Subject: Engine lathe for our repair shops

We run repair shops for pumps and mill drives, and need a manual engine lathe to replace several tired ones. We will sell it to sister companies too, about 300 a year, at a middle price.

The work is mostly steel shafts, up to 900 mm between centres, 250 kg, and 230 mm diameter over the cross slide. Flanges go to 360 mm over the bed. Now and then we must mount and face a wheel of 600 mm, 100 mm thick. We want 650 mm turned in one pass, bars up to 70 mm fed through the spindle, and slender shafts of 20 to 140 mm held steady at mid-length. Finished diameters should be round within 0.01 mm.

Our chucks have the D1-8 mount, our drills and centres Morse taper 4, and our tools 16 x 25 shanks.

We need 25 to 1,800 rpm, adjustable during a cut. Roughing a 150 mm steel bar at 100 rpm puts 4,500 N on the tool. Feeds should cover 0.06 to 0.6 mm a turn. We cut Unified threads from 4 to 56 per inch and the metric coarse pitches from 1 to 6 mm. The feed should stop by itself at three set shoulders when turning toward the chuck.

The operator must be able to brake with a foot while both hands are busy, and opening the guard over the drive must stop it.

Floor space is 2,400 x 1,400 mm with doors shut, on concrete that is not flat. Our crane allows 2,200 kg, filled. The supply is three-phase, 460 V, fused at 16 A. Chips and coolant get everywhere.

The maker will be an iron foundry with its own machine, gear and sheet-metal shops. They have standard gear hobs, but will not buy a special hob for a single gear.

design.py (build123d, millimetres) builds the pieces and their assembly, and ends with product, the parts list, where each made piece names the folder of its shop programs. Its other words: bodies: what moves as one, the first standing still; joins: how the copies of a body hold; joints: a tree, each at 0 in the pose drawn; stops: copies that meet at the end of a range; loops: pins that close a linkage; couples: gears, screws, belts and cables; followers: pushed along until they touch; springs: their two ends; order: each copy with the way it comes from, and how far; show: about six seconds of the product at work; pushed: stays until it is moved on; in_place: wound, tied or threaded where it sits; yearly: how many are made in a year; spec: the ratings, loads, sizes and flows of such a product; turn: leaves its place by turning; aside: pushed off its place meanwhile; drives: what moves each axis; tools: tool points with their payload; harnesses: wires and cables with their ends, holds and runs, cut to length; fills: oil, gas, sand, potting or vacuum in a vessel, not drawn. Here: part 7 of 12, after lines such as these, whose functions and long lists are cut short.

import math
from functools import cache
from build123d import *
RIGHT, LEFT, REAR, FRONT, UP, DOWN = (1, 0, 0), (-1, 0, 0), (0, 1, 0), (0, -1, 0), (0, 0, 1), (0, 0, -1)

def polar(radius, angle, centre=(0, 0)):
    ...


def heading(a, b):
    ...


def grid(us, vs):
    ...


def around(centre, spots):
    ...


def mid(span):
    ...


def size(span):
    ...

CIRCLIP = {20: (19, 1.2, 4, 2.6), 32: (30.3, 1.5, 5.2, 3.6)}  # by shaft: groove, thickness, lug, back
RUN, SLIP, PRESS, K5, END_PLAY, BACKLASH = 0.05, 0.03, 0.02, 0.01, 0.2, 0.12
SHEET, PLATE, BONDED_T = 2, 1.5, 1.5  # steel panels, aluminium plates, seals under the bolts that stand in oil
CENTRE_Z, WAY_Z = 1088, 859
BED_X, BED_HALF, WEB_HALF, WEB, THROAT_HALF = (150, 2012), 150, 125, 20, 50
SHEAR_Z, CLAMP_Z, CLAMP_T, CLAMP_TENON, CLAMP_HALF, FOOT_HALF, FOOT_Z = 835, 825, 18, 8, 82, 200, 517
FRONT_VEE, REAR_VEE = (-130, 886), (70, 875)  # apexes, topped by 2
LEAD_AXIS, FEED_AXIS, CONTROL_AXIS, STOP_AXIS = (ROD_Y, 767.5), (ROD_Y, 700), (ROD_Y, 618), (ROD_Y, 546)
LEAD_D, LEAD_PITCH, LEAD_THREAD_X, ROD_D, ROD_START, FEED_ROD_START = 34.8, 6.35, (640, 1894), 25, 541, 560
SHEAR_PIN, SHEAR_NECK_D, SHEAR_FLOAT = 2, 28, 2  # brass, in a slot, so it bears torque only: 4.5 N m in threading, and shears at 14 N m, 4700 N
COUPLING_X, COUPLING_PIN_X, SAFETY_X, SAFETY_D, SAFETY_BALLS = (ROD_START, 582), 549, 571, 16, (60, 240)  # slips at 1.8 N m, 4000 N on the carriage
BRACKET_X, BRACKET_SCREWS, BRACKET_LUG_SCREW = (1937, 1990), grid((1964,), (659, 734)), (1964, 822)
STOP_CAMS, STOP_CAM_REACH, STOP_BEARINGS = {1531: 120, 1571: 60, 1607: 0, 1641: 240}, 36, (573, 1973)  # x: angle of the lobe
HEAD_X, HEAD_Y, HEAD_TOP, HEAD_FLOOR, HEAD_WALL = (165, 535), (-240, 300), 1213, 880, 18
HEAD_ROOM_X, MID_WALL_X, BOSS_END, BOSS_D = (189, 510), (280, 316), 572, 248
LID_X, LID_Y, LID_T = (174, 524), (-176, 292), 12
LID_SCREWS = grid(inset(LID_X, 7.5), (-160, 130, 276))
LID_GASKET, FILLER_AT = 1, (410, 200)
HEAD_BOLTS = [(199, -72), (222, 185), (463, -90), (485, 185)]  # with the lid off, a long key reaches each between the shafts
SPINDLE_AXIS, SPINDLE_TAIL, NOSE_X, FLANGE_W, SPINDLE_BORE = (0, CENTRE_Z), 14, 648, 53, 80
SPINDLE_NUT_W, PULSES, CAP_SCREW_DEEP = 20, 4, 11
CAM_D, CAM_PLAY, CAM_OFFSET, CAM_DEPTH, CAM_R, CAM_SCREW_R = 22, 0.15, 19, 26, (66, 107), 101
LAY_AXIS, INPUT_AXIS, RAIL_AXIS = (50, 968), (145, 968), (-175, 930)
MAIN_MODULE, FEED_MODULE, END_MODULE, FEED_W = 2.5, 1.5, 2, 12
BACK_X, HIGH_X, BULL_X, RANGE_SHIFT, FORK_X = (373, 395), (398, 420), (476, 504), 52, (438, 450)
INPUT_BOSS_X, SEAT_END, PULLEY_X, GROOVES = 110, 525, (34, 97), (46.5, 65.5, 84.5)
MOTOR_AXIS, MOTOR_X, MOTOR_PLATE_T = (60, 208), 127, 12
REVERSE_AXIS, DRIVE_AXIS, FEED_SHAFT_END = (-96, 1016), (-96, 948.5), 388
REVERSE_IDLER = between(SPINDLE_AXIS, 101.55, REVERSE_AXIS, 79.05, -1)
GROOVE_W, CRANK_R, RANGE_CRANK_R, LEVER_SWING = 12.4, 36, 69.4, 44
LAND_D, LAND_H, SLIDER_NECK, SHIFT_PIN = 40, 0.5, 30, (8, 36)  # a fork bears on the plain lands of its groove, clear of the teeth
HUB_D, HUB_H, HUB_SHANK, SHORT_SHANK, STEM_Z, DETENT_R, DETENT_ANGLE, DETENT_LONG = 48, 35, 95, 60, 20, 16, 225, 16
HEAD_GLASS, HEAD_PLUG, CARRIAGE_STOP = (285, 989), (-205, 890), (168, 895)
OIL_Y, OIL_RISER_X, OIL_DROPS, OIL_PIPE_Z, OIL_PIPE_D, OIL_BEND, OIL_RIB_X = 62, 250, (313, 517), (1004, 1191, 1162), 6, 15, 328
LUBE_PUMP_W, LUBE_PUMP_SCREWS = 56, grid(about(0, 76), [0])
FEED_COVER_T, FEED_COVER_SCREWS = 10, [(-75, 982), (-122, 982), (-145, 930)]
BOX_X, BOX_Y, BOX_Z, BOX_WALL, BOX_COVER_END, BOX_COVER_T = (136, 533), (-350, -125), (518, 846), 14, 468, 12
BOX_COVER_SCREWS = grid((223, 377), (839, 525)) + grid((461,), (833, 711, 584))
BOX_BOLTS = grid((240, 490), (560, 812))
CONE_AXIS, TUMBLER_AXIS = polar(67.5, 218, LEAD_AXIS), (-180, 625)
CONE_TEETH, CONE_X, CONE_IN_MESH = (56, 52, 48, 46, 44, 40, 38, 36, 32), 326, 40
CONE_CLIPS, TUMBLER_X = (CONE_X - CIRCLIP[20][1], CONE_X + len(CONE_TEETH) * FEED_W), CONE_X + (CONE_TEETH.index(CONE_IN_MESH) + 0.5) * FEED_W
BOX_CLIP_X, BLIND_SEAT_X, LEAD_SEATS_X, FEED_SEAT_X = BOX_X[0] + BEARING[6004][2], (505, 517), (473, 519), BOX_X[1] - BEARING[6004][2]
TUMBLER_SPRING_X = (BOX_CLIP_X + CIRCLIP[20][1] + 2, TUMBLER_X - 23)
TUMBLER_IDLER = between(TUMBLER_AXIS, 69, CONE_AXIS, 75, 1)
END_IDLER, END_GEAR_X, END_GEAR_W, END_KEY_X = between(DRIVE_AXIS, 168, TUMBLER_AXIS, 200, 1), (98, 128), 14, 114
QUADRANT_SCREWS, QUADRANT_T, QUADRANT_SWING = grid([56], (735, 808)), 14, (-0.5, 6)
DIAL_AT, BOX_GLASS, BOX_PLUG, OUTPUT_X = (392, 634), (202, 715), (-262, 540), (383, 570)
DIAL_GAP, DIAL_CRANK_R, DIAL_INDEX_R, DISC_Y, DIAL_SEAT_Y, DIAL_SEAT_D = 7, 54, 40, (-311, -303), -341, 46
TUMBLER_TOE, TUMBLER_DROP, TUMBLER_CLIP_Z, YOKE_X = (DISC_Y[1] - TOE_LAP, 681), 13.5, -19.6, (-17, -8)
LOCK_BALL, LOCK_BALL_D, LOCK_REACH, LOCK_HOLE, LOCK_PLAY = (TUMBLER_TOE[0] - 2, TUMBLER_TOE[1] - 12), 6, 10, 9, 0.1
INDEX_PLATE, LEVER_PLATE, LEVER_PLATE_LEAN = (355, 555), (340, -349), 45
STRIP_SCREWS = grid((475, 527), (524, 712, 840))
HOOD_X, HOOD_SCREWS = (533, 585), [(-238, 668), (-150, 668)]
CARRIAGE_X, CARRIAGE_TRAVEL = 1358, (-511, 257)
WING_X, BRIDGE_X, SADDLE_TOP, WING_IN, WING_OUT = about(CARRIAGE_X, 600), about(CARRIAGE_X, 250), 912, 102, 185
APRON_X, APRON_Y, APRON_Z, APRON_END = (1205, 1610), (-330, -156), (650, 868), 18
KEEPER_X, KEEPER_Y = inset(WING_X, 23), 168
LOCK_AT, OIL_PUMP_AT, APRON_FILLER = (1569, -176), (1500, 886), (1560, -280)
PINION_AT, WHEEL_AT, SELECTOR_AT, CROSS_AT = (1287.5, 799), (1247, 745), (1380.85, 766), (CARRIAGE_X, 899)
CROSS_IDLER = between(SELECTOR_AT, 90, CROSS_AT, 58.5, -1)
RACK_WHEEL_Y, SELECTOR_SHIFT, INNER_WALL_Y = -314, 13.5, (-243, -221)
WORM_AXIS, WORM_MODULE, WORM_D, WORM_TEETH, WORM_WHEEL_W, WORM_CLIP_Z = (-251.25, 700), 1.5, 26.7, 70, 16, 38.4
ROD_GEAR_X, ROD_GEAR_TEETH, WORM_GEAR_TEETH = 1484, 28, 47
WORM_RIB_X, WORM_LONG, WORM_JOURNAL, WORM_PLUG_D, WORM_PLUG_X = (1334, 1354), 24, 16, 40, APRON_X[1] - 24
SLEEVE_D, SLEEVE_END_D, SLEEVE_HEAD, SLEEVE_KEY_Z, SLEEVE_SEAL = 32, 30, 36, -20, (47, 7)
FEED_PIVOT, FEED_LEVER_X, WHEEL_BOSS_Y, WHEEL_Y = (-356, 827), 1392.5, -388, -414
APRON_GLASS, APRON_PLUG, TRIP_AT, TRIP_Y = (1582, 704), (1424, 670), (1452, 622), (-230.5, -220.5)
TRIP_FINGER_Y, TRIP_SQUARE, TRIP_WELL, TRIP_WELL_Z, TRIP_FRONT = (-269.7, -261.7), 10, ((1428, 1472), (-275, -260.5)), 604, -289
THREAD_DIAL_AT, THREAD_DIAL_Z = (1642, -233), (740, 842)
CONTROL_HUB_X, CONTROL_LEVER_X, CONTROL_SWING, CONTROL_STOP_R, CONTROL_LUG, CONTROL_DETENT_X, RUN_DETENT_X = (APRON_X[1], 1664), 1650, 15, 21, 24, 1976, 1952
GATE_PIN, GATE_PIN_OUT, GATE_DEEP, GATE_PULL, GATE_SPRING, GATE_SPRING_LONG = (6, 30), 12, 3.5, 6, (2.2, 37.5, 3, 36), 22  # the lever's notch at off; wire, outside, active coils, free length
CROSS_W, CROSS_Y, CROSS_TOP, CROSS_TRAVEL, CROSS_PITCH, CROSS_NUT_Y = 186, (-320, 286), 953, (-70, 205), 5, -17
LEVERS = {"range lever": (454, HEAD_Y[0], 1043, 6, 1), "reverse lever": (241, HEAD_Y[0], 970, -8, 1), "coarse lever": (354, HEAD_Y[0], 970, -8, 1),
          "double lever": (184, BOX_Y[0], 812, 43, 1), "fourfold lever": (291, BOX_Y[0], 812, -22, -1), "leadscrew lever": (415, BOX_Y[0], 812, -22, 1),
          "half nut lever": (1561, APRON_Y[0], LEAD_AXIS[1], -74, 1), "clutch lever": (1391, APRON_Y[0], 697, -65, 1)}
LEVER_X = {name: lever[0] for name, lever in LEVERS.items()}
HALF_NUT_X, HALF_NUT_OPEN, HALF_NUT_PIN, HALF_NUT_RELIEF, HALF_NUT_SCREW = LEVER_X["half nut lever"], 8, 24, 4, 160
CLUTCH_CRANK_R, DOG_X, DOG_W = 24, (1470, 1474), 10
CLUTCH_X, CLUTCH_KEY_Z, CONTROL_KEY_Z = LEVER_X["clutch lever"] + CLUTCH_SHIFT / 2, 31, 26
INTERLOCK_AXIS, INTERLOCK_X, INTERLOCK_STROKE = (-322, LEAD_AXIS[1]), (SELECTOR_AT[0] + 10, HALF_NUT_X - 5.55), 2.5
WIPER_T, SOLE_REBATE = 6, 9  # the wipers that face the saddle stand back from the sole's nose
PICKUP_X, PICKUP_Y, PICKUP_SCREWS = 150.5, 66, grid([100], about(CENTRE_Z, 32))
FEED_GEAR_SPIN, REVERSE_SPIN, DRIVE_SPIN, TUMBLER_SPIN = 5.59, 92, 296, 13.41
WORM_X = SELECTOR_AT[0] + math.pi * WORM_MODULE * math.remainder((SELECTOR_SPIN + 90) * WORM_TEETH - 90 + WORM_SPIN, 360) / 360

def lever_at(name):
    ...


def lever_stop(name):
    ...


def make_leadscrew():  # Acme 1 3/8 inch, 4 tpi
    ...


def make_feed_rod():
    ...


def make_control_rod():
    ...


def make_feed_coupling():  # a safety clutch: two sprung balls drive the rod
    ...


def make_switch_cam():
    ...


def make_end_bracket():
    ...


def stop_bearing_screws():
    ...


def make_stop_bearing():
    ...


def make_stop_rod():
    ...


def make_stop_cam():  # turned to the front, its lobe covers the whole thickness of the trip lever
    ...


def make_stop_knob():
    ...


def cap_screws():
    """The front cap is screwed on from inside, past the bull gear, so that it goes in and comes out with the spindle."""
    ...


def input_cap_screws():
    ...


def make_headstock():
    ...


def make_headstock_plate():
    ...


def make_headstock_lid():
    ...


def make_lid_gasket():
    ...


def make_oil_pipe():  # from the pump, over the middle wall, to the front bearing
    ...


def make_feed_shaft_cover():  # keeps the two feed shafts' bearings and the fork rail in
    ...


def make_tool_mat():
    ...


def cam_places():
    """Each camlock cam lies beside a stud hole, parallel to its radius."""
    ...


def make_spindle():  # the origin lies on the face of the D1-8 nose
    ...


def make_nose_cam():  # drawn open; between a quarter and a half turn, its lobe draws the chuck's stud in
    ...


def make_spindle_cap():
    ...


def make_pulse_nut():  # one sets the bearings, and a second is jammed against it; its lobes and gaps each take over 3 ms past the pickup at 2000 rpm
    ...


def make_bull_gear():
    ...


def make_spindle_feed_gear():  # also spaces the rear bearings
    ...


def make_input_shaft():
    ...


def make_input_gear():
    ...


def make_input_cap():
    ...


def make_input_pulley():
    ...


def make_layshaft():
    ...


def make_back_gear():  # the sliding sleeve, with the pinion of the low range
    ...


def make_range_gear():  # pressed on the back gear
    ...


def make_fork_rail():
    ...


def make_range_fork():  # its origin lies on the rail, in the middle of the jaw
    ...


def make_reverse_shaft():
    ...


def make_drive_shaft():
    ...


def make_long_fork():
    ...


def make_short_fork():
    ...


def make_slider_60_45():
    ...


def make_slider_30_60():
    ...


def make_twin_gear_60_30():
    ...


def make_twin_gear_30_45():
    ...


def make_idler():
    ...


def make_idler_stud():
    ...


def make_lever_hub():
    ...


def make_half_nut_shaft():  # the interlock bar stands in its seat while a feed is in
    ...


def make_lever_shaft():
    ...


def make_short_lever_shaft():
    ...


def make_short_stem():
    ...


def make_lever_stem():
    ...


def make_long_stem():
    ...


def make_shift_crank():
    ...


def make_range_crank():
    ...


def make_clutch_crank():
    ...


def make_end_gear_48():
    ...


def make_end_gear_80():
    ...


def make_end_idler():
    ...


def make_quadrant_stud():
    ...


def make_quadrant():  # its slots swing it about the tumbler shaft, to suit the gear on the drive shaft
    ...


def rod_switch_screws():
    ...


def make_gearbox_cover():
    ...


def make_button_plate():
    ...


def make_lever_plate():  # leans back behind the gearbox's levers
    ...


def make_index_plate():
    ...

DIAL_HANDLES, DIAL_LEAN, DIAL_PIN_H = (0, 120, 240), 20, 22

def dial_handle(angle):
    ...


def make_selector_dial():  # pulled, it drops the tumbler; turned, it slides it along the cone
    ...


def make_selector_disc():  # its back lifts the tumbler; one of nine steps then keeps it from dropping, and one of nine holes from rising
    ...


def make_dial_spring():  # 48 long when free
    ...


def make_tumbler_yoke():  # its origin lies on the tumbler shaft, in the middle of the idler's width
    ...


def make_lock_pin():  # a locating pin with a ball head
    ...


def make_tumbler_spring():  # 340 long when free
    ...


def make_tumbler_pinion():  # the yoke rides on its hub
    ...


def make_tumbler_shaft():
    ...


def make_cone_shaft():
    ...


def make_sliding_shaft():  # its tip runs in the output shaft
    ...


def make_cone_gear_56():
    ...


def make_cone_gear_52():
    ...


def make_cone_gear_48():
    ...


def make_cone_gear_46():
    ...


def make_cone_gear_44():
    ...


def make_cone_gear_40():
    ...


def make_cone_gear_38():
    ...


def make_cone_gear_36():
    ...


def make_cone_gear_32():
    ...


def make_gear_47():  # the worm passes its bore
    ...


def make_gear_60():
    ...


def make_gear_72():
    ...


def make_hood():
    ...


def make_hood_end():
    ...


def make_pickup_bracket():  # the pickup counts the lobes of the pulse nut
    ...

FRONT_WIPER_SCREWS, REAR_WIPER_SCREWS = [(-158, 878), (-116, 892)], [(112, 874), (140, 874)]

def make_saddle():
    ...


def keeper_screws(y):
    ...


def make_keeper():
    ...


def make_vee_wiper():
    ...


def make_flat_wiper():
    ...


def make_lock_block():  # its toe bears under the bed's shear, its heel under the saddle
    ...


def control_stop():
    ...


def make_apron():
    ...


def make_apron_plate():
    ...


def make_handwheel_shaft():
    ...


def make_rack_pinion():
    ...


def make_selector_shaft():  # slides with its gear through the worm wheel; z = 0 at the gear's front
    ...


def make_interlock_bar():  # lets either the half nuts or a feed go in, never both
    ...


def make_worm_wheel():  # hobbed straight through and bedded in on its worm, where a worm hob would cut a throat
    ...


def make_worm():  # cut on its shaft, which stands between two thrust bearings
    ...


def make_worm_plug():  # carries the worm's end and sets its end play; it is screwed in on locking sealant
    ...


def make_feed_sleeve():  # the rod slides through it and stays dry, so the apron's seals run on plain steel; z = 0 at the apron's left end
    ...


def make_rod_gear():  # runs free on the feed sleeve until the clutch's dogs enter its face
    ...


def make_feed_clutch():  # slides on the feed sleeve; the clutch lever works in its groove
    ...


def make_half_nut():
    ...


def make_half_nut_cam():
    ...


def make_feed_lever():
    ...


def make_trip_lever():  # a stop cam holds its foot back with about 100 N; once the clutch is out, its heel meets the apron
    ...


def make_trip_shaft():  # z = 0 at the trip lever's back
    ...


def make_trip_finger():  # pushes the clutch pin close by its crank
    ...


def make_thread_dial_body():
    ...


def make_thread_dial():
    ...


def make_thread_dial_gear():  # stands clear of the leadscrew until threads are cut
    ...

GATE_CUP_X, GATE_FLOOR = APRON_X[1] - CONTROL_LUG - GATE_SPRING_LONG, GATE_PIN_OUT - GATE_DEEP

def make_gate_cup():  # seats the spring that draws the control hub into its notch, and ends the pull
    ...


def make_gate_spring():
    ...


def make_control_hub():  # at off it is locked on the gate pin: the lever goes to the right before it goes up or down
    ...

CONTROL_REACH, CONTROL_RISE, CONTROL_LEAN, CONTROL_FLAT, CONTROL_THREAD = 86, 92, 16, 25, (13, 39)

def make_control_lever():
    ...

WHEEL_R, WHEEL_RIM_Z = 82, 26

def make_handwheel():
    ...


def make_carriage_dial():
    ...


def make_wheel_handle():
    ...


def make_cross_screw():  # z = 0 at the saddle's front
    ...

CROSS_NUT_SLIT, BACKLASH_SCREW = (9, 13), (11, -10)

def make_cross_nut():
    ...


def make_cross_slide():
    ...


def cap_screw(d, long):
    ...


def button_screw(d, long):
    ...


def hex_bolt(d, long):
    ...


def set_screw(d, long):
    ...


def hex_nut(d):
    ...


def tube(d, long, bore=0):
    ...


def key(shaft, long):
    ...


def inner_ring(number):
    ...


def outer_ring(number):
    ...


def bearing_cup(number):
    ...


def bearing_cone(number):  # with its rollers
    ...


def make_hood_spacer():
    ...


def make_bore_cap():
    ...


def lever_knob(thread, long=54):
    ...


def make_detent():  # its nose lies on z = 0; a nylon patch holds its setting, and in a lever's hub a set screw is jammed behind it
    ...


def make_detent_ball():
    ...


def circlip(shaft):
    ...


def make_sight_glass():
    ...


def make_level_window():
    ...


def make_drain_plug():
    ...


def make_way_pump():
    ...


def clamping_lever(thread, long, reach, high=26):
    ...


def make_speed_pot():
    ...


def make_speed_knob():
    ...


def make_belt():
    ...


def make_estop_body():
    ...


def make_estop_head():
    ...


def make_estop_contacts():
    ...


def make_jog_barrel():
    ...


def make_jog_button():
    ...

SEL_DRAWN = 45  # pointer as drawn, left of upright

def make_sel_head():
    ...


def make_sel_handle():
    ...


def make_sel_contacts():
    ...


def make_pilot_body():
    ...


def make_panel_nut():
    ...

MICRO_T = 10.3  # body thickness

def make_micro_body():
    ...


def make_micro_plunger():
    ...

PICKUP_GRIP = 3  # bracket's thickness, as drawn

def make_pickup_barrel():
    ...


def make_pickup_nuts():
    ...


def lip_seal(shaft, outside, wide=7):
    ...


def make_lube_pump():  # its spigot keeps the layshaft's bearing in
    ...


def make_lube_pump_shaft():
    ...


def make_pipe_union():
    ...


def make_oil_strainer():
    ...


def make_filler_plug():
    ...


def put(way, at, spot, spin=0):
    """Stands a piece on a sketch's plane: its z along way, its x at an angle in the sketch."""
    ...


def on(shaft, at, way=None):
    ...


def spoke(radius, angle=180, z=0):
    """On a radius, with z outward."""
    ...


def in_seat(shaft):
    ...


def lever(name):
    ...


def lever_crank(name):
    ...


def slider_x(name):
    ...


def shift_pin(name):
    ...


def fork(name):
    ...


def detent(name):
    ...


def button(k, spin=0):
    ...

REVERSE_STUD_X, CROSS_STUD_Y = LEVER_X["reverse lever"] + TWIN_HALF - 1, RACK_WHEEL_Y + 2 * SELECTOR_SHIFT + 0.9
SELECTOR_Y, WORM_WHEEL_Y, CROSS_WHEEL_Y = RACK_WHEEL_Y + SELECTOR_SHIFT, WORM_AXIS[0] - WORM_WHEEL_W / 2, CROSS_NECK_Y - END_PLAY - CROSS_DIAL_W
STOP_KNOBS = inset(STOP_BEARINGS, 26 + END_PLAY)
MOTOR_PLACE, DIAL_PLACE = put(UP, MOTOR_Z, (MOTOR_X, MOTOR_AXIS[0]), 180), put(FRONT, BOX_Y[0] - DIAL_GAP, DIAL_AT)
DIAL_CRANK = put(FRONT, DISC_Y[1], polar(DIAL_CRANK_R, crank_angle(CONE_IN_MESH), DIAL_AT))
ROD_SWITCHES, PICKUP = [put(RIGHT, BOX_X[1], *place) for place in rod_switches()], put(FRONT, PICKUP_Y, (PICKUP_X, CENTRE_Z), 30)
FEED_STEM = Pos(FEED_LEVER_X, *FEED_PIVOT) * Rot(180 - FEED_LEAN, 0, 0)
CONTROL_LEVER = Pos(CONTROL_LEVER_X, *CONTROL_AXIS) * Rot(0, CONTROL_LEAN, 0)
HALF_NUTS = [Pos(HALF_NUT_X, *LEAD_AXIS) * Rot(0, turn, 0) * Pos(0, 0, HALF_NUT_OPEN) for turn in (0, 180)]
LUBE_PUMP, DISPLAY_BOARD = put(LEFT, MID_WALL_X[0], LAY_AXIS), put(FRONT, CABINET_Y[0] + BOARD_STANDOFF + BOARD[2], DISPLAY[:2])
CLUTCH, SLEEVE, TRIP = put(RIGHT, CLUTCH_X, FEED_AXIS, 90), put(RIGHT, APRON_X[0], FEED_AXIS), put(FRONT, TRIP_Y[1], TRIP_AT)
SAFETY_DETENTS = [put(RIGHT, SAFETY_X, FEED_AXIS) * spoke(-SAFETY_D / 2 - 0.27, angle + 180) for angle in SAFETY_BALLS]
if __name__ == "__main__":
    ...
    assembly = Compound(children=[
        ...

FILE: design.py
        on("leadscrew", LEAD_SEATS_X[1]) * outer_ring(6004),  # Bearing 6004 outer-4
        on("leadscrew", LEAD_SEATS_X[1]) * inner_ring(6004),  # Bearing 6004 inner-4
        on("sliding shaft", slider_x("double lever")) * make_slider_60_45(),  # Slider 60 45-1
        on("sliding shaft", slider_x("fourfold lever")) * make_slider_30_60(),  # Slider 30 60-1
        on("sliding shaft", BOX_X[0]) * make_sliding_shaft(),  # Sliding shaft-1
        on("sliding shaft", LEVER_X["double lever"]) * in_seat(20) * key(20, 56),  # Key 6x6x56-3
        on("sliding shaft", LEVER_X["fourfold lever"]) * in_seat(20) * key(20, 56),  # Key 6x6x56-4
        on("sliding shaft", BOX_X[0]) * outer_ring(6004),  # Bearing 6004 outer-5
        on("sliding shaft", BOX_X[0]) * inner_ring(6004),  # Bearing 6004 inner-5
        on("cone shaft", BLIND_SEAT_X[0]) * outer_ring(6004),  # Bearing 6004 outer-6
        on("cone shaft", BLIND_SEAT_X[0]) * inner_ring(6004),  # Bearing 6004 inner-6
        on("cone shaft", LEVER_X["double lever"]) * make_twin_gear_30_45(),  # Twin gear 30 45-1
        on("cone shaft", CONE_X) * make_cone_gear_56(),  # Cone gear 56-1
        on("cone shaft", CONE_X + 1 * FEED_W) * make_cone_gear_52(),  # Cone gear 52-1
        on("cone shaft", CONE_X + 2 * FEED_W) * make_cone_gear_48(),  # Cone gear 48-1
        on("cone shaft", CONE_X + 3 * FEED_W) * make_cone_gear_46(),  # Cone gear 46-1
        on("cone shaft", CONE_X + 4 * FEED_W) * make_cone_gear_44(),  # Cone gear 44-1
        on("cone shaft", CONE_X + 5 * FEED_W) * make_cone_gear_40(),  # Cone gear 40-1
        on("cone shaft", CONE_X + 6 * FEED_W) * make_cone_gear_38(),  # Cone gear 38-1
        on("cone shaft", CONE_X + 7 * FEED_W) * make_cone_gear_36(),  # Cone gear 36-1
        on("cone shaft", CONE_X + 8 * FEED_W) * make_cone_gear_32(),  # Cone gear 32-1
        on("cone shaft", BOX_X[0]) * make_cone_shaft(),  # Cone shaft-1
        on("cone shaft", LEVER_X["double lever"]) * in_seat(20) * key(20, 56),  # Key 6x6x56-5
        on("cone shaft", CONE_X + 54) * in_seat(20) * key(20, 100),  # Key 6x6x100-1
        on("cone shaft", BOX_X[0]) * outer_ring(6004),  # Bearing 6004 outer-7
        on("cone shaft", BOX_X[0]) * inner_ring(6004),  # Bearing 6004 inner-7
        on("cone shaft", LEVER_X["double lever"]) * spoke(16) * set_screw(6, 6),  # Set screw M6x6-3
        put(RIGHT, CONE_CLIPS[0], CONE_AXIS, 90) * circlip(20),  # Circlip 20-1
        put(RIGHT, CONE_CLIPS[1], CONE_AXIS, 90) * circlip(20),  # Circlip 20-2
        on("tumbler shaft", BLIND_SEAT_X[0]) * outer_ring(6004),  # Bearing 6004 outer-8
        on("tumbler shaft", BLIND_SEAT_X[0]) * inner_ring(6004),  # Bearing 6004 inner-8
        Pos(TUMBLER_X, *TUMBLER_AXIS) * make_tumbler_yoke(),  # Tumbler yoke-1
        put(FRONT, LOCK_BALL[0] + LOCK_REACH, (TUMBLER_X + mid(YOKE_X), LOCK_BALL[1])) * make_lock_pin(),  # Lock pin-1
        on("tumbler idler", TUMBLER_X) * make_idler(),  # Idler-1
        put(RIGHT, TUMBLER_X - 5.1, TUMBLER_IDLER) * make_idler_stud(),  # Idler stud-1
        on("tumbler shaft", TUMBLER_X) * make_tumbler_pinion(),  # Tumbler pinion-1
        on("tumbler shaft", TUMBLER_X + TUMBLER_CLIP_Z) * circlip(32),  # Circlip 32-1
        on("tumbler shaft", END_GEAR_X[0]) * make_tumbler_shaft(),  # Tumbler shaft-1
        on("tumbler shaft", CONE_X + 45) * in_seat(20) * key(20, 100),  # Key 6x6x100-2
        on("tumbler shaft", TUMBLER_SPRING_X[0]) * Rot(0, 0, 180) * make_tumbler_spring(),  # Tumbler spring-1
        on("tumbler shaft", TUMBLER_SPRING_X[0], LEFT) * tube(32, 2, 20.1),  # Spring washer-1
        on("tumbler shaft", BOX_X[0]) * outer_ring(6004),  # Bearing 6004 outer-9
        on("tumbler shaft", BOX_X[0]) * inner_ring(6004),  # Bearing 6004 inner-9
        put(RIGHT, BOX_X[1], BOX_PLUG) * make_drain_plug(),  # Drain plug-1
        *[put(FRONT, BOX_Y[1] - BOX_WALL - BONDED_T, s) * cap_screw(12, 35) for s in BOX_BOLTS],  # Cap screw M12x35
        Location() * make_button_plate(),  # Button plate-1
        button(0) * make_speed_pot(),  # Speed pot-1
        button(0) * make_speed_knob(),  # Speed knob-1
        button(0) * make_panel_nut(),  # Panel nut-1
        button(1) * make_estop_body(),  # Estop body-1
        button(1) * make_estop_head(),  # Estop head-1
        button(1) * make_panel_nut(),  # Panel nut-2
        button(1) * make_estop_contacts(),  # Estop contacts-1
        button(2) * make_jog_barrel(),  # Jog barrel-1
        button(2) * make_jog_button(),  # Jog button-1
        button(2) * make_panel_nut(),  # Panel nut-3
        button(2) * make_sel_contacts(),  # Switch contacts-1
        button(3) * make_pilot_body(),  # Pilot body-1
        button(3) * make_panel_nut(),  # Panel nut-4
        button(4) * make_sel_head(),  # Switch head-1
        button(4, SEL_DRAWN) * make_sel_handle(),  # Switch handle-1
        button(4) * make_panel_nut(),  # Panel nut-5
        button(4) * make_sel_contacts(),  # Switch contacts-2
        *[put(FRONT, BOX_Y[0] - SHEET, s) * button_screw(4, 8) for s in STRIP_SCREWS],  # Plate screw
        Location() * make_gearbox_cover(),  # Gearbox cover-1
        put(FRONT, BOX_Y[0], INDEX_PLATE) * make_index_plate(),  # Index plate-1
        put(FRONT, LEVERS["double lever"][1] + 8, lever_stop("double lever")) * tube(5, 12),  # Stop pin-1
        lever_crank("double lever") * make_shift_crank(),  # Shift crank-1
        shift_pin("double lever") * tube(*SHIFT_PIN),  # Shift pin-1
        fork("double lever") * make_long_fork(),  # Long fork-1
        lever("double lever") * make_lever_hub(),  # Lever hub-1
        lever_crank("double lever") * Pos(0, 0, HUB_SHANK) * make_lever_shaft(),  # Lever shaft-1
        lever("double lever") * spoke(8, 90, STEM_Z) * make_lever_stem(),  # Lever stem-1
        lever("double lever") * spoke(8, 90, STEM_Z) * Pos(0, 0, 34) * lever_knob(10),  # Lever knob-1
        detent("double lever") * make_detent(),  # Detent-1
        detent("double lever") * make_detent_ball(),  # Detent ball-1
        put(FRONT, LEVERS["fourfold lever"][1] + 8, lever_stop("fourfold lever")) * tube(5, 12),  # Stop pin-2
        lever_crank("fourfold lever") * make_shift_crank(),  # Shift crank-2
        shift_pin("fourfold lever") * tube(*SHIFT_PIN),  # Shift pin-2
        fork("fourfold lever") * make_long_fork(),  # Long fork-2
        lever("fourfold lever") * make_lever_hub(),  # Lever hub-2
        lever_crank("fourfold lever") * Pos(0, 0, HUB_SHANK) * make_lever_shaft(),  # Lever shaft-2
        lever("fourfold lever") * spoke(8, 90, STEM_Z) * make_lever_stem(),  # Lever stem-2
        lever("fourfold lever") * spoke(8, 90, STEM_Z) * Pos(0, 0, 34) * lever_knob(10),  # Lever knob-2
        detent("fourfold lever") * make_detent(),  # Detent-2
        detent("fourfold lever") * make_detent_ball(),  # Detent ball-2
        put(FRONT, LEVERS["leadscrew lever"][1] + 8, lever_stop("leadscrew lever")) * tube(5, 12),  # Stop pin-3
        lever_crank("leadscrew lever") * make_shift_crank(),  # Shift crank-3
        shift_pin("leadscrew lever") * tube(*SHIFT_PIN),  # Shift pin-3
        fork("leadscrew lever") * make_long_fork(),  # Long fork-3
        lever("leadscrew lever") * make_lever_hub(),  # Lever hub-3
        lever_crank("leadscrew lever") * Pos(0, 0, HUB_SHANK) * make_lever_shaft(),  # Lever shaft-3
        lever("leadscrew lever") * spoke(8, 90, STEM_Z) * make_lever_stem(),  # Lever stem-3
        lever("leadscrew lever") * spoke(8, 90, STEM_Z) * Pos(0, 0, 34) * lever_knob(10),  # Lever knob-3
        detent("leadscrew lever") * make_detent(),  # Detent-3
        detent("leadscrew lever") * make_detent_ball(),  # Detent ball-3
        put(FRONT, BOX_Y[0] + 8, polar(DIAL_INDEX_R, -90, DIAL_AT)) * tube(6, DIAL_PIN_H + 8),  # Index pin-1
        DIAL_PLACE * make_selector_dial(),  # Selector dial-1
        DIAL_PLACE * dial_handle(DIAL_HANDLES[0]) * Pos(0, 0, 14) * make_lever_stem(),  # Lever stem-4
        DIAL_PLACE * dial_handle(DIAL_HANDLES[0]) * Pos(0, 0, 14) * Pos(0, 0, 34) * lever_knob(10),  # Lever knob-4
        DIAL_PLACE * dial_handle(DIAL_HANDLES[1]) * Pos(0, 0, 14) * make_lever_stem(),  # Lever stem-5
        DIAL_PLACE * dial_handle(DIAL_HANDLES[1]) * Pos(0, 0, 14) * Pos(0, 0, 34) * lever_knob(10),  # Lever knob-5
        DIAL_PLACE * dial_handle(DIAL_HANDLES[2]) * Pos(0, 0, 14) * make_lever_stem(),  # Lever stem-6
        DIAL_PLACE * dial_handle(DIAL_HANDLES[2]) * Pos(0, 0, 14) * Pos(0, 0, 34) * lever_knob(10),  # Lever knob-6
        put(FRONT, DISC_Y[0], DIAL_AT) * make_dial_spring(),  # Dial spring-1
        put(FRONT, DISC_Y[1], DIAL_AT) * make_selector_disc(),  # Selector disc-1
        put(FRONT, mid(DISC_Y), DIAL_AT) * spoke(-20, 90) * tube(4, 40),  # Cross pin-1
        DIAL_CRANK * Pos(0, 0, size(DISC_Y) - 50) * tube(8, 50),  # Pin 8x50-4
        put(FRONT, BOX_Y[0], BOX_GLASS) * make_sight_glass(),  # Sight glass-1
        *[put(FRONT, BOX_Y[0] + 6, s) * cap_screw(6, 16) for s in BOX_COVER_SCREWS],  # Cap screw M6x16
        put(UP, BOX_Z[1], LEVER_PLATE) * make_lever_plate(),  # Lever plate-1

        # ---- Headstock
        Location() * make_headstock(),  # Headstock-1
        Location() * make_headstock_plate(),  # Headstock plate-1
        put(FRONT, LEVERS["range lever"][1] + 8, lever_stop("range lever")) * tube(5, 12),  # Stop pin-4
        lever_crank("range lever") * make_range_crank(),  # Range crank-1
        lever_crank("range lever") * Pos(RANGE_CRANK_R, 0, 12 - 45) * tube(12, 45),  # Pin 12x45-1
        lever("range lever") * make_lever_hub(),  # Lever hub-4
        lever_crank("range lever") * Pos(0, 0, HUB_SHANK) * make_lever_shaft(),  # Lever shaft-4
        lever("range lever") * spoke(8, 90, STEM_Z) * make_long_stem(),  # Long stem-1
        lever("range lever") * spoke(8, 90, STEM_Z) * Pos(0, 0, 56) * lever_knob(10),  # Lever knob-7
        detent("range lever") * make_detent(),  # Detent-4
        detent("range lever") * make_detent_ball(),  # Detent ball-4
        put(FRONT, LEVERS["reverse lever"][1] + 8, lever_stop("reverse lever")) * tube(5, 12),  # Stop pin-5
        lever_crank("reverse lever") * make_shift_crank(),  # Shift crank-4
        shift_pin("reverse lever") * tube(*SHIFT_PIN),  # Shift pin-4
        fork("reverse lever") * make_short_fork(),  # Short fork-1
        lever("reverse lever") * make_lever_hub(),  # Lever hub-5
        lever_crank("reverse lever") * Pos(0, 0, HUB_SHANK) * make_lever_shaft(),  # Lever shaft-5
        lever("reverse lever") * spoke(8, 90, STEM_Z) * make_short_stem(),  # Short stem-1
        lever("reverse lever") * spoke(8, 90, STEM_Z) * Pos(0, 0, 16) * lever_knob(10),  # Lever knob-8
        detent("reverse lever") * make_detent(),  # Detent-5
        detent("reverse lever") * make_detent_ball(),  # Detent ball-5
        put(FRONT, HEAD_Y[0], HEAD_GLASS) * make_sight_glass(),  # Sight glass-2
        put(RIGHT, HEAD_X[1], HEAD_PLUG) * make_drain_plug(),  # Drain plug-2
        put(RIGHT, HEAD_X[1] - 16, CARRIAGE_STOP) * tube(10, 28),  # Dowel-4
        *[put(UP, HEAD_FLOOR + BONDED_T, s) * cap_screw(16, 45) for s in HEAD_BOLTS],  # Bed bolt
        on("drive shaft", MID_WALL_X[1] - 16) * outer_ring(6004),  # Bearing 6004 outer-10
        on("drive shaft", MID_WALL_X[1] - 16) * inner_ring(6004),  # Bearing 6004 inner-10
        on("drive shaft", END_GEAR_X[0]) * make_drive_shaft(),  # Drive shaft-1
        on("drive shaft", HEAD_X[0]) * outer_ring(6004),  # Bearing 6004 outer-11
        on("drive shaft", HEAD_X[0]) * inner_ring(6004),  # Bearing 6004 inner-11
        on("drive shaft", LEVER_X["coarse lever"]) * in_seat(20) * key(20, 56),  # Key 6x6x56-6
        on("drive shaft", LEVER_X["coarse lever"]) * make_twin_gear_60_30(),  # Twin gear 60 30-2
        on("drive shaft", LEVER_X["coarse lever"]) * spoke(16) * set_screw(6, 6),  # Set screw M6x6-4
        on("reverse shaft", MID_WALL_X[1] - 16) * outer_ring(6004),  # Bearing 6004 outer-12
        on("reverse shaft", MID_WALL_X[1] - 16) * inner_ring(6004),  # Bearing 6004 inner-12
        on("reverse shaft", slider_x("reverse lever")) * make_slider_60_45(),  # Slider 60 45-2
        on("reverse shaft", HEAD_X[0]) * make_reverse_shaft(),  # Reverse shaft-1
        on("reverse shaft", LEVER_X["reverse lever"]) * in_seat(20) * key(20, 56),  # Key 6x6x56-7
        on("reverse shaft", HEAD_X[0]) * outer_ring(6004),  # Bearing 6004 outer-13
        on("reverse shaft", HEAD_X[0]) * inner_ring(6004),  # Bearing 6004 inner-13
        on("reverse shaft", LEVER_X["coarse lever"]) * in_seat(20) * key(20, 56),  # Key 6x6x56-8
        on("reverse shaft", slider_x("coarse lever")) * make_slider_30_60(),  # Slider 30 60-2
        put(FRONT, LEVERS["coarse lever"][1] + 8, lever_stop("coarse lever")) * tube(5, 12),  # Stop pin-6
        lever_crank("coarse lever") * make_shift_crank(),  # Shift crank-5
        shift_pin("coarse lever") * tube(*SHIFT_PIN),  # Shift pin-5
        fork("coarse lever") * make_short_fork(),  # Short fork-2
        lever("coarse lever") * make_lever_hub(),  # Lever hub-6
        lever_crank("coarse lever") * Pos(0, 0, HUB_SHANK) * make_lever_shaft(),  # Lever shaft-6
        lever("coarse lever") * spoke(8, 90, STEM_Z) * make_short_stem(),  # Short stem-2
        lever("coarse lever") * spoke(8, 90, STEM_Z) * Pos(0, 0, 16) * lever_knob(10),  # Lever knob-9
        detent("coarse lever") * make_detent(),  # Detent-6
        detent("coarse lever") * make_detent_ball(),  # Detent ball-6
        Pos(mid(FORK_X), *RAIL_AXIS) * make_range_fork(),  # Range fork-1
        put(RIGHT, HEAD_X[0], RAIL_AXIS) * make_fork_rail(),  # Fork rail-1
        on("layshaft", SEAT_END - 14) * outer_ring(6204),  # Bearing 6204 outer-1
        on("layshaft", SEAT_END - 14) * inner_ring(6204),  # Bearing 6204 inner-1
        on("layshaft", BACK_X[0]) * make_back_gear(),  # Back gear-1
        on("layshaft", BACK_X[0] + 50) * Rot(0, 0, 180) * in_seat(40) * key(30, 50),  # Key 8x7x50-1
        on("layshaft", BACK_X[0]) * make_range_gear(),  # Range gear-1
        on("layshaft", MID_WALL_X[1] - 14) * make_layshaft(),  # Layshaft-1
        on("layshaft", MID_WALL_X[1] + 106) * in_seat(25) * key(25, 160),  # Key 8x7x160-1
        on("layshaft", MID_WALL_X[1] - 14) * outer_ring(6204),  # Bearing 6204 outer-2
        on("layshaft", MID_WALL_X[1] - 14) * inner_ring(6204),  # Bearing 6204 inner-2
        put(LEFT, HEAD_X[0], LAY_AXIS) * make_bore_cap(),  # Bore cap-1
        on("input shaft", SEAT_END - 14) * outer_ring(6204),  # Bearing 6204 outer-3
        on("input shaft", SEAT_END - 14) * inner_ring(6204),  # Bearing 6204 inner-3
        on("input shaft", HIGH_X[0]) * make_input_gear(),  # Input gear-1
        on("input shaft", PULLEY_X[0]) * make_input_shaft(),  # Input shaft-1
        on("input shaft", HIGH_X[0] + 17) * in_seat(30) * key(30, 28),  # Key 8x7x28-1
        on("input shaft", INPUT_BOSS_X) * outer_ring(6206),  # Bearing 6206 outer-1
        on("input shaft", INPUT_BOSS_X) * inner_ring(6206),  # Bearing 6206 inner-1
        on("input shaft", HIGH_X[0] + 28) * spoke(21) * set_screw(6, 6),  # Set screw M6x6-5
        put(RIGHT, INPUT_BOSS_X - 6, INPUT_AXIS) * make_input_cap(),  # Input cap-1
        *[put(LEFT, INPUT_BOSS_X - 6, s) * cap_screw(6, 16) for s in around(INPUT_AXIS, input_cap_screws())],  # Cap screw M6x16
        put(RIGHT, INPUT_BOSS_X - 12, INPUT_AXIS) * lip_seal(30, 47),  # Input seal-1
        on("spindle", MID_WALL_X[1] - 6, LEFT) * bearing_cup(32020),  # Bearing 32020 cup-1
        on("spindle", MID_WALL_X[1] - 6, LEFT) * bearing_cone(32020),  # Bearing 32020 cone-1
        on("reverse idler", REVERSE_STUD_X - 5.1) * make_idler(),  # Idler-2
        put(LEFT, REVERSE_STUD_X, REVERSE_IDLER) * make_idler_stud(),  # Idler stud-2
        on("spindle", BOSS_END - 38) * bearing_cup(32022),  # Bearing 32022 cup-1
        on("spindle", BOSS_END - 38) * bearing_cone(32022),  # Bearing 32022 cone-1
        put(RIGHT, BOSS_END, SPINDLE_AXIS) * make_spindle_cap(),  # Spindle cap-1
        *[put(LEFT, HEAD_ROOM_X[1], s) * cap_screw(6, 70) for s in around(SPINDLE_AXIS, cap_screws())],  # Cap screw M6x70
        on("spindle", HIGH_X[0]) * make_bull_gear(),  # Bull gear-1
        put(RIGHT, LEVER_X["reverse lever"], SPINDLE_AXIS, FEED_GEAR_SPIN) * make_spindle_feed_gear(),  # Spindle feed gear-1
        on("spindle", NOSE_X) * make_spindle(),  # Spindle-1
        *[on("spindle", NOSE_X) * place * make_nose_cam() for place in cam_places()],  # Nose cam
        *[on("spindle", NOSE_X) * place * Pos(0.5 - CAM_DEPTH, 0, CAM_SCREW_R) * Rot(0, -90, 0) * set_screw(6, 16) for place in cam_places()],  # Set screw M6x16
        on("spindle", BULL_X[1] - 45) * in_seat(102) * key(102, 70),  # Key 12x8x70-1
        on("spindle", HEAD_X[0]) * outer_ring(6020),  # Bearing 6020 outer-1
        on("spindle", HEAD_X[0]) * inner_ring(6020),  # Bearing 6020 inner-1
        on("spindle", HEAD_X[0] - SPINDLE_NUT_W) * make_pulse_nut(),  # Pulse nut-1
        on("spindle", HEAD_X[0] - 2 * SPINDLE_NUT_W) * make_pulse_nut(),  # Pulse nut-2
        on("spindle", HIGH_X[0]) * spoke(61, 90, 50) * set_screw(8, 10),  # Set screw M8x10-1
        put(RIGHT, LEVER_X["reverse lever"], SPINDLE_AXIS, FEED_GEAR_SPIN) * spoke(60, 90, -10) * set_screw(8, 10),  # Set screw M8x10-2
        Location() * make_pickup_bracket(),  # Pickup bracket-1
        *[put(LEFT, HEAD_X[0] - PICKUP_GRIP, s) * button_screw(6, 12) for s in PICKUP_SCREWS],  # Cover screw
        PICKUP * make_pickup_barrel(),  # Pickup barrel-1
        PICKUP * make_pickup_nuts(),  # Pickup nuts-1
        Pos(0, 0, HEAD_TOP) * make_headstock_lid(),  # Headstock lid-1
        *[put(UP, HEAD_TOP - 6, s) * cap_screw(6, 16) for s in LID_SCREWS],  # Cap screw M6x16
        Pos(0, 0, HEAD_TOP) * make_tool_mat(),  # Tool mat-1
        Pos(0, 0, HEAD_TOP - LID_T - LID_GASKET) * make_lid_gasket(),  # Lid gasket-1
        put(UP, HEAD_TOP, FILLER_AT) * make_filler_plug(),  # Filler plug-1
        LUBE_PUMP * make_lube_pump(),  # Oil pump-1
        on("layshaft", MID_WALL_X[0], LEFT) * make_lube_pump_shaft(),  # Oil pump shaft-1
        *[LUBE_PUMP * Pos(*s, 8) * cap_screw(6, 20) for s in LUBE_PUMP_SCREWS],  # Cap screw M6x20
        put(UP, LAY_AXIS[1] + LUBE_PUMP_W / 2, (OIL_RISER_X, OIL_Y)) * make_pipe_union(),  # Pipe union-1
        put(DOWN, LAY_AXIS[1] - LUBE_PUMP_W / 2, (OIL_RISER_X, LAY_AXIS[0])) * make_oil_strainer(),  # Oil strainer-1
        Pos(OIL_RISER_X, OIL_Y, OIL_PIPE_Z[0]) * make_oil_pipe(),  # Oil pipe-1
        put(RIGHT, HEAD_X[0], (0, 0)) * make_feed_shaft_cover(),  # Feed shaft cover-1
        *[put(LEFT, HEAD_X[0] - FEED_COVER_T, s) * cap_screw(6, 20) for s in FEED_COVER_SCREWS],  # Cap screw M6x20
        put(RIGHT, HEAD_X[0] - FEED_COVER_T, DRIVE_AXIS) * lip_seal(20, 35),  # Drive shaft seal-1

        # ---- End gears and belts
        put(RIGHT, BED_X[0], END_IDLER) * make_quadrant(),  # Quadrant-1
        *[put(LEFT, BED_X[0] - QUADRANT_T, s) * hex_bolt(10, 45) for s in QUADRANT_SCREWS],  # Bolt M10x45
        on("drive shaft", END_KEY_X) * in_seat(20) * key(20, 20),  # Key 6x6x20-2
        on("drive shaft", END_GEAR_X[1], LEFT) * make_end_gear_48(),  # End gear 48-1
        on("drive shaft", END_GEAR_X[0] + 6) * spoke(16) * set_screw(6, 6),  # Set screw M6x6-6
        on("tumbler shaft", END_KEY_X) * in_seat(20) * key(20, 20),  # Key 6x6x20-3
        on("tumbler shaft", END_GEAR_X[1], LEFT) * make_end_gear_80(),  # End gear 80-1
        on("tumbler shaft", END_GEAR_X[0] + 6) * spoke(16) * set_screw(6, 6),  # Set screw M6x6-7
        on("end idler", END_GEAR_X[1] - END_GEAR_W) * make_end_idler(),  # End idler-1
        put(LEFT, END_GEAR_X[1] + END_PLAY / 2, END_IDLER) * make_quadrant_stud(),  # Quadrant stud-1
        on("input shaft", PULLEY_X[0] + 31) * in_seat(30) * key(30, 50),  # Key 8x7x50-2
        on("input shaft", PULLEY_X[0]) * make_input_pulley(),  # Input pulley-1
        *[put(RIGHT, x, MOTOR_AXIS, heading(MOTOR_AXIS, INPUT_AXIS)) * make_belt() for x in GROOVES],  # Belt

        # ---- Saddle and apron
        Location() * make_saddle(),  # Saddle-1
        *[put(UP, SHEAR_Z, s, 180 * (s[1] > 0)) * make_keeper() for s in grid(KEEPER_X, (-KEEPER_Y, KEEPER_Y))],  # Keeper
        *[put(DOWN, SHEAR_Z - 5, s) * cap_screw(6, 20) for s in keeper_screws(-KEEPER_Y)],  # Cap screw M6x20
        *[put(DOWN, SHEAR_Z - 5, s) * cap_screw(6, 20) for s in keeper_screws(KEEPER_Y)],  # Cap screw M6x20
        *[Pos(x, *FRONT_VEE) * make_vee_wiper() for x in (WING_X[0] - WIPER_T, WING_X[1])],  # Vee wiper
        *[Pos(x, WING_IN, WAY_Z) * make_flat_wiper() for x in (WING_X[0] - WIPER_T, WING_X[1])],  # Flat wiper
        *[put(LEFT, WING_X[0] - WIPER_T, s) * button_screw(4, 12) for s in FRONT_WIPER_SCREWS + REAR_WIPER_SCREWS],  # Button screw M4x12
        *[put(RIGHT, WING_X[1] + WIPER_T, s) * button_screw(4, 12) for s in FRONT_WIPER_SCREWS + REAR_WIPER_SCREWS],  # Button screw M4x12
        put(UP, SHEAR_Z, LOCK_AT) * make_lock_block(),  # Lock block-1
        put(UP, SADDLE_TOP, LOCK_AT) * clamping_lever(12, 90, 110),  # Carriage lock-1
        put(FRONT, APRON_Y[0], OIL_PUMP_AT) * make_way_pump(),  # Way pump-1
        Location() * make_apron(),  # Apron-1
        Location() * make_apron_plate(),  # Apron plate-1
        HALF_NUTS[1] * make_half_nut(),  # Half nut-1
        HALF_NUTS[0] * make_half_nut(),  # Half nut-2
        put(FRONT, APRON_Y[0] + HUB_SHANK, lever_at("half nut lever")) * make_half_nut_cam(),  # Half nut cam-1
        HALF_NUTS[1] * put(FRONT, -15, (0, HALF_NUT_PIN)) * tube(*SHIFT_PIN),  # Shift pin-6
        HALF_NUTS[0] * put(FRONT, -15, (0, HALF_NUT_PIN)) * tube(*SHIFT_PIN),  # Shift pin-7
        put(FRONT, LEVERS["half nut lever"][1] + 8, lever_stop("half nut lever")) * tube(5, 12),  # Stop pin-7
        lever("half nut lever") * make_lever_hub(),  # Lever hub-7
        lever("half nut lever") * make_half_nut_shaft(),  # Half nut shaft-1
        lever("half nut lever") * spoke(8, 90, STEM_Z) * make_lever_stem(),  # Lever stem-7
        lever("half nut lever") * spoke(8, 90, STEM_Z) * Pos(0, 0, 34) * lever_knob(10),  # Lever knob-10
        detent("half nut lever") * make_detent(),  # Detent-7
        detent("half nut lever") * make_detent_ball(),  # Detent ball-7
        put(FRONT, LEVERS["clutch lever"][1] + 8, lever_stop("clutch lever")) * tube(5, 12),  # Stop pin-8
        lever_crank("clutch lever") * make_clutch_crank(),  # Clutch crank-1
        lever_crank("clutch lever") * Pos(CLUTCH_CRANK_R, 0, 12 - 100) * tube(12, 100),  # Clutch pin-1
        CLUTCH * make_feed_clutch(),  # Feed clutch-1
        CLUTCH * Pos(0, 0, CLUTCH_KEY_Z) * in_seat(SLEEVE_D) * key(25, 28),  # Key 8x7x28-2
        put(RIGHT, INTERLOCK_X[0], INTERLOCK_AXIS) * make_interlock_bar(),  # Interlock bar-1
        lever("clutch lever") * make_lever_hub(),  # Lever hub-8
        lever_crank("clutch lever") * Pos(0, 0, SHORT_SHANK) * make_short_lever_shaft(),  # Short lever shaft-1

        lever("clutch lever") * spoke(8, 90, STEM_Z) * make_lever_stem(),  # Lever stem-8
        lever("clutch lever") * spoke(8, 90, STEM_Z) * Pos(0, 0, 34) * lever_knob(10),  # Lever knob-11
        detent("clutch lever") * make_detent(),  # Detent-8
        detent("clutch lever") * make_detent_ball(),  # Detent ball-8
        on("worm", WORM_X) * make_worm(),  # Worm-1
        put(RIGHT, ROD_GEAR_X, FEED_AXIS) * make_rod_gear(),  # Rod gear-1
        SLEEVE * make_feed_sleeve(),  # Feed sleeve-1
        put(RIGHT, WORM_RIB_X[1] + END_PLAY, FEED_AXIS) * circlip(32),  # Circlip 32-2
        SLEEVE * Pos(0, 0, 1) * lip_seal(SLEEVE_D, *SLEEVE_SEAL),  # Sleeve seal-1
        put(LEFT, APRON_X[1], FEED_AXIS) * lip_seal(SLEEVE_END_D, *SLEEVE_SEAL),  # Input seal-2
        on("worm", ROD_GEAR_X) * make_gear_47(),  # Gear 47-1
        put(RIGHT, WORM_PLUG_X, WORM_AXIS) * make_worm_plug(),  # Worm plug-1
        on("worm", ROD_GEAR_X + 15) * in_seat(30) * key(30, 28),  # Key 8x7x28-3
        on("worm", ROD_GEAR_X + 18) * spoke(21) * set_screw(6, 6),  # Set screw M6x6-8
        on("worm wheel", WORM_WHEEL_Y) * make_worm_wheel(),  # Worm wheel-1
        on("worm wheel", WORM_WHEEL_Y + WORM_CLIP_Z) * circlip(32),  # Circlip 32-3
        on("rack pinion", RACK_WHEEL_Y) * make_gear_72(),  # Gear 72-1
        on("rack pinion", RACK_WHEEL_Y) * make_rack_pinion(),  # Rack pinion-1
        on("rack pinion", RACK_WHEEL_Y + 12) * in_seat(20) * key(20, 20),  # Key 6x6x20-4
        on("rack pinion", RACK_WHEEL_Y + 18) * spoke(16) * set_screw(6, 6),  # Set screw M6x6-9
        on("worm wheel", SELECTOR_Y) * make_gear_60(),  # Gear 60-1
        on("worm wheel", SELECTOR_Y) * make_selector_shaft(),  # Selector shaft-1
        on("worm wheel", SELECTOR_Y + 36) * in_seat(20) * key(20, 70),  # Key 6x6x70-1
        on("worm wheel", SELECTOR_Y + 18) * spoke(16) * set_screw(6, 6),  # Set screw M6x6-10
        on("cross idler", CROSS_STUD_Y + 5.1) * make_idler(),  # Idler-3
        put(REAR, CROSS_STUD_Y, CROSS_IDLER) * make_idler_stud(),  # Idler stud-3
        on("carriage wheel", RACK_WHEEL_Y) * make_handwheel_shaft(),  # Handwheel shaft-1
        on("carriage wheel", WHEEL_BOSS_Y - END_PLAY) * make_carriage_dial(),  # Carriage dial-1
        on("carriage wheel", WHEEL_Y - 16) * in_seat(15) * key(15, 20),  # Key 5x5x20-1
        on("carriage wheel", WHEEL_Y) * make_handwheel(),  # Handwheel-1
        on("carriage wheel", WHEEL_Y - 32) * hex_nut(12),  # Nut M12-1
        on("carriage wheel", WHEEL_Y) * Pos(WHEEL_R, 0, WHEEL_RIM_Z + 8) * make_wheel_handle(),  # Wheel handle-1
        Pos(FEED_LEVER_X, *FEED_PIVOT) * make_feed_lever(),  # Feed lever-1
        put(RIGHT, FEED_LEVER_X - SHIFT_PIN[1] / 2, FEED_PIVOT) * tube(*SHIFT_PIN),  # Shift pin-8
        FEED_STEM * Pos(0, 0, 14) * make_short_stem(),  # Short stem-3
        FEED_STEM * Pos(0, 0, 14) * Pos(0, 0, 16) * lever_knob(10),  # Lever knob-12
        put(FRONT, APRON_Y[0], APRON_GLASS) * make_level_window(),  # Level window-1
        put(FRONT, APRON_Y[0], APRON_PLUG) * make_drain_plug(),  # Drain plug-3
        put(RIGHT, APRON_X[1] + GATE_PIN_OUT - GATE_PIN[1], control_stop()) * tube(*GATE_PIN),  # Index pin-2
        on("control rod", CONTROL_HUB_X[0]) * make_control_hub(),  # Control hub-1
        on("control rod", GATE_CUP_X) * make_gate_spring(),  # Gate spring-1
        on("control rod", GATE_CUP_X) * make_gate_cup(),  # Gate cup-1
        on("control rod", GATE_CUP_X - 3 - CIRCLIP[32][1]) * circlip(32),  # Circlip 32-4
        CONTROL_LEVER * make_control_lever(),  # Control lever-1
        CONTROL_LEVER * Pos(0, -CONTROL_REACH, CONTROL_RISE - 18) * lever_knob(12, 36),  # Control knob-1
        Location() * make_thread_dial_body(),  # Thread dial body-1
        on("thread dial", LEAD_AXIS[1]) * make_thread_dial_gear(),  # Thread dial gear-1
        on("thread dial", THREAD_DIAL_Z[1]) * make_thread_dial(),  # Thread dial-1

        # ---- Leadscrew and rods
        put(RIGHT, COUPLING_X[0], FEED_AXIS) * make_feed_coupling(),  # Feed coupling-1
        on("feed rod", COUPLING_PIN_X) * spoke(-20, 90) * tube(4, 40),  # Cross pin-2
        ROD_SWITCHES[0] * make_micro_body(),  # Rod switch-1
        ROD_SWITCHES[0] * make_micro_plunger(),  # Rod switch plunger-1
        ROD_SWITCHES[1] * make_micro_body(),  # Rod switch-2
        ROD_SWITCHES[1] * make_micro_plunger(),  # Rod switch plunger-2
        *[put(RIGHT, BOX_X[1] + MICRO_T, s) * cap_screw(3, 16) for s in rod_switch_screws()],  # Rod switch screw
        on("control rod", BOX_X[1] + END_PLAY) * make_switch_cam(),  # Switch cam-1
        *[put(RIGHT, HOOD_X[0], s) * make_hood_spacer() for s in HOOD_SCREWS],  # Hood spacer
        Location() * make_hood_end(),  # Hood end-1
        on("leadscrew", ROD_START) * make_leadscrew(),  # Leadscrew-1
        on("leadscrew", ROD_START + 15) * spoke(-SHEAR_NECK_D / 2, 90) * tube(SHEAR_PIN, SHEAR_NECK_D),  # Shear pin-1
        put(RIGHT, FEED_ROD_START, FEED_AXIS) * make_feed_rod(),  # Feed rod-1
        on("control rod", BOX_X[1] - 10) * make_control_rod(),  # Control rod-1
        on("control rod", CONTROL_HUB_X[0] + CONTROL_KEY_Z) * in_seat(25) * key(25, 28),  # Key 8x7x28-4
        on("control rod", BOX_X[1] + END_PLAY) * spoke(ROD_D / 2 + 16, 90, 5) * set_screw(6, 16),  # Set screw M6x16-7
        Location() * make_end_bracket(),  # End bracket-1
        *[put(FRONT, -WEB_HALF - 18, s) * cap_screw(8, 35) for s in [BRACKET_LUG_SCREW]],  # Cap screw M8x35
        *[put(REAR, WEB - WEB_HALF, s) * cap_screw(8, 35) for s in BRACKET_SCREWS],  # Cap screw M8x35
        detent("control rod") * make_detent(),  # Detent-9
        detent("control rod") * make_detent_ball(),  # Detent ball-9
        on("stop rod", STOP_BEARINGS[0]) * make_stop_rod(),  # Stop rod-1
        *[put(RIGHT, x, STOP_AXIS, a) * make_stop_cam() for x, a in STOP_CAMS.items()],  # Stop cam
        *[on("stop rod", x) * spoke(22.5, a) * set_screw(8, 10) for x, a in STOP_CAMS.items()],  # Set screw M8x10
        on("stop rod", STOP_KNOBS[0]) * make_stop_knob(),  # Stop knob-1
        on("stop rod", STOP_KNOBS[0]) * spoke(22.5, 0) * set_screw(8, 10),  # Set screw M8x10-7
        on("stop rod", STOP_KNOBS[1]) * make_stop_knob(),  # Stop knob-2
        on("stop rod", STOP_KNOBS[1]) * spoke(22.5, 0) * set_screw(8, 10),  # Set screw M8x10-8
        Pos(STOP_BEARINGS[0], *STOP_AXIS) * make_stop_bearing(),  # Stop bearing-1
        Pos(STOP_BEARINGS[1], *STOP_AXIS) * make_stop_bearing(),  # Stop bearing-2
        detent("stop rod") * make_detent(),  # Detent-10
        detent("stop rod") * make_detent_ball(),  # Detent ball-10
        *[put(UP, FOOT_Z + 12, s) * cap_screw(6, 25) for s in stop_bearing_screws()],  # Cap screw M6x25
        TRIP * make_trip_lever(),  # Trip lever-1
        TRIP * make_trip_shaft(),  # Trip shaft-1
        put(FRONT, TRIP_FINGER_Y[1], TRIP_AT) * make_trip_finger(),  # Trip finger-1
        *[place * make_detent() for place in SAFETY_DETENTS],  # Detent
        *[place * make_detent_ball() for place in SAFETY_DETENTS],  # Detent ball
        Location() * make_hood(),  # Hood-1
        *[put(RIGHT, HOOD_X[1], s) * button_screw(6, 12) for s in HOOD_SCREWS],  # Cover screw

        # ---- Cross slide, compound and toolpost
        Pos(CARRIAGE_X, CROSS_NUT_Y, CROSS_AT[1]) * make_cross_nut(),  # Cross nut-1
        Pos(CARRIAGE_X, CROSS_NUT_Y, CROSS_AT[1]) * put(REAR, CROSS_NUT_SLIT[0] + 16, BACKLASH_SCREW) * set_screw(6, 16),  # Set screw M6x16-8
        on("cross screw", APRON_Y[0]) * make_cross_screw(),  # Cross screw-1
        Location() * make_cross_slide(),  # Cross slide-1
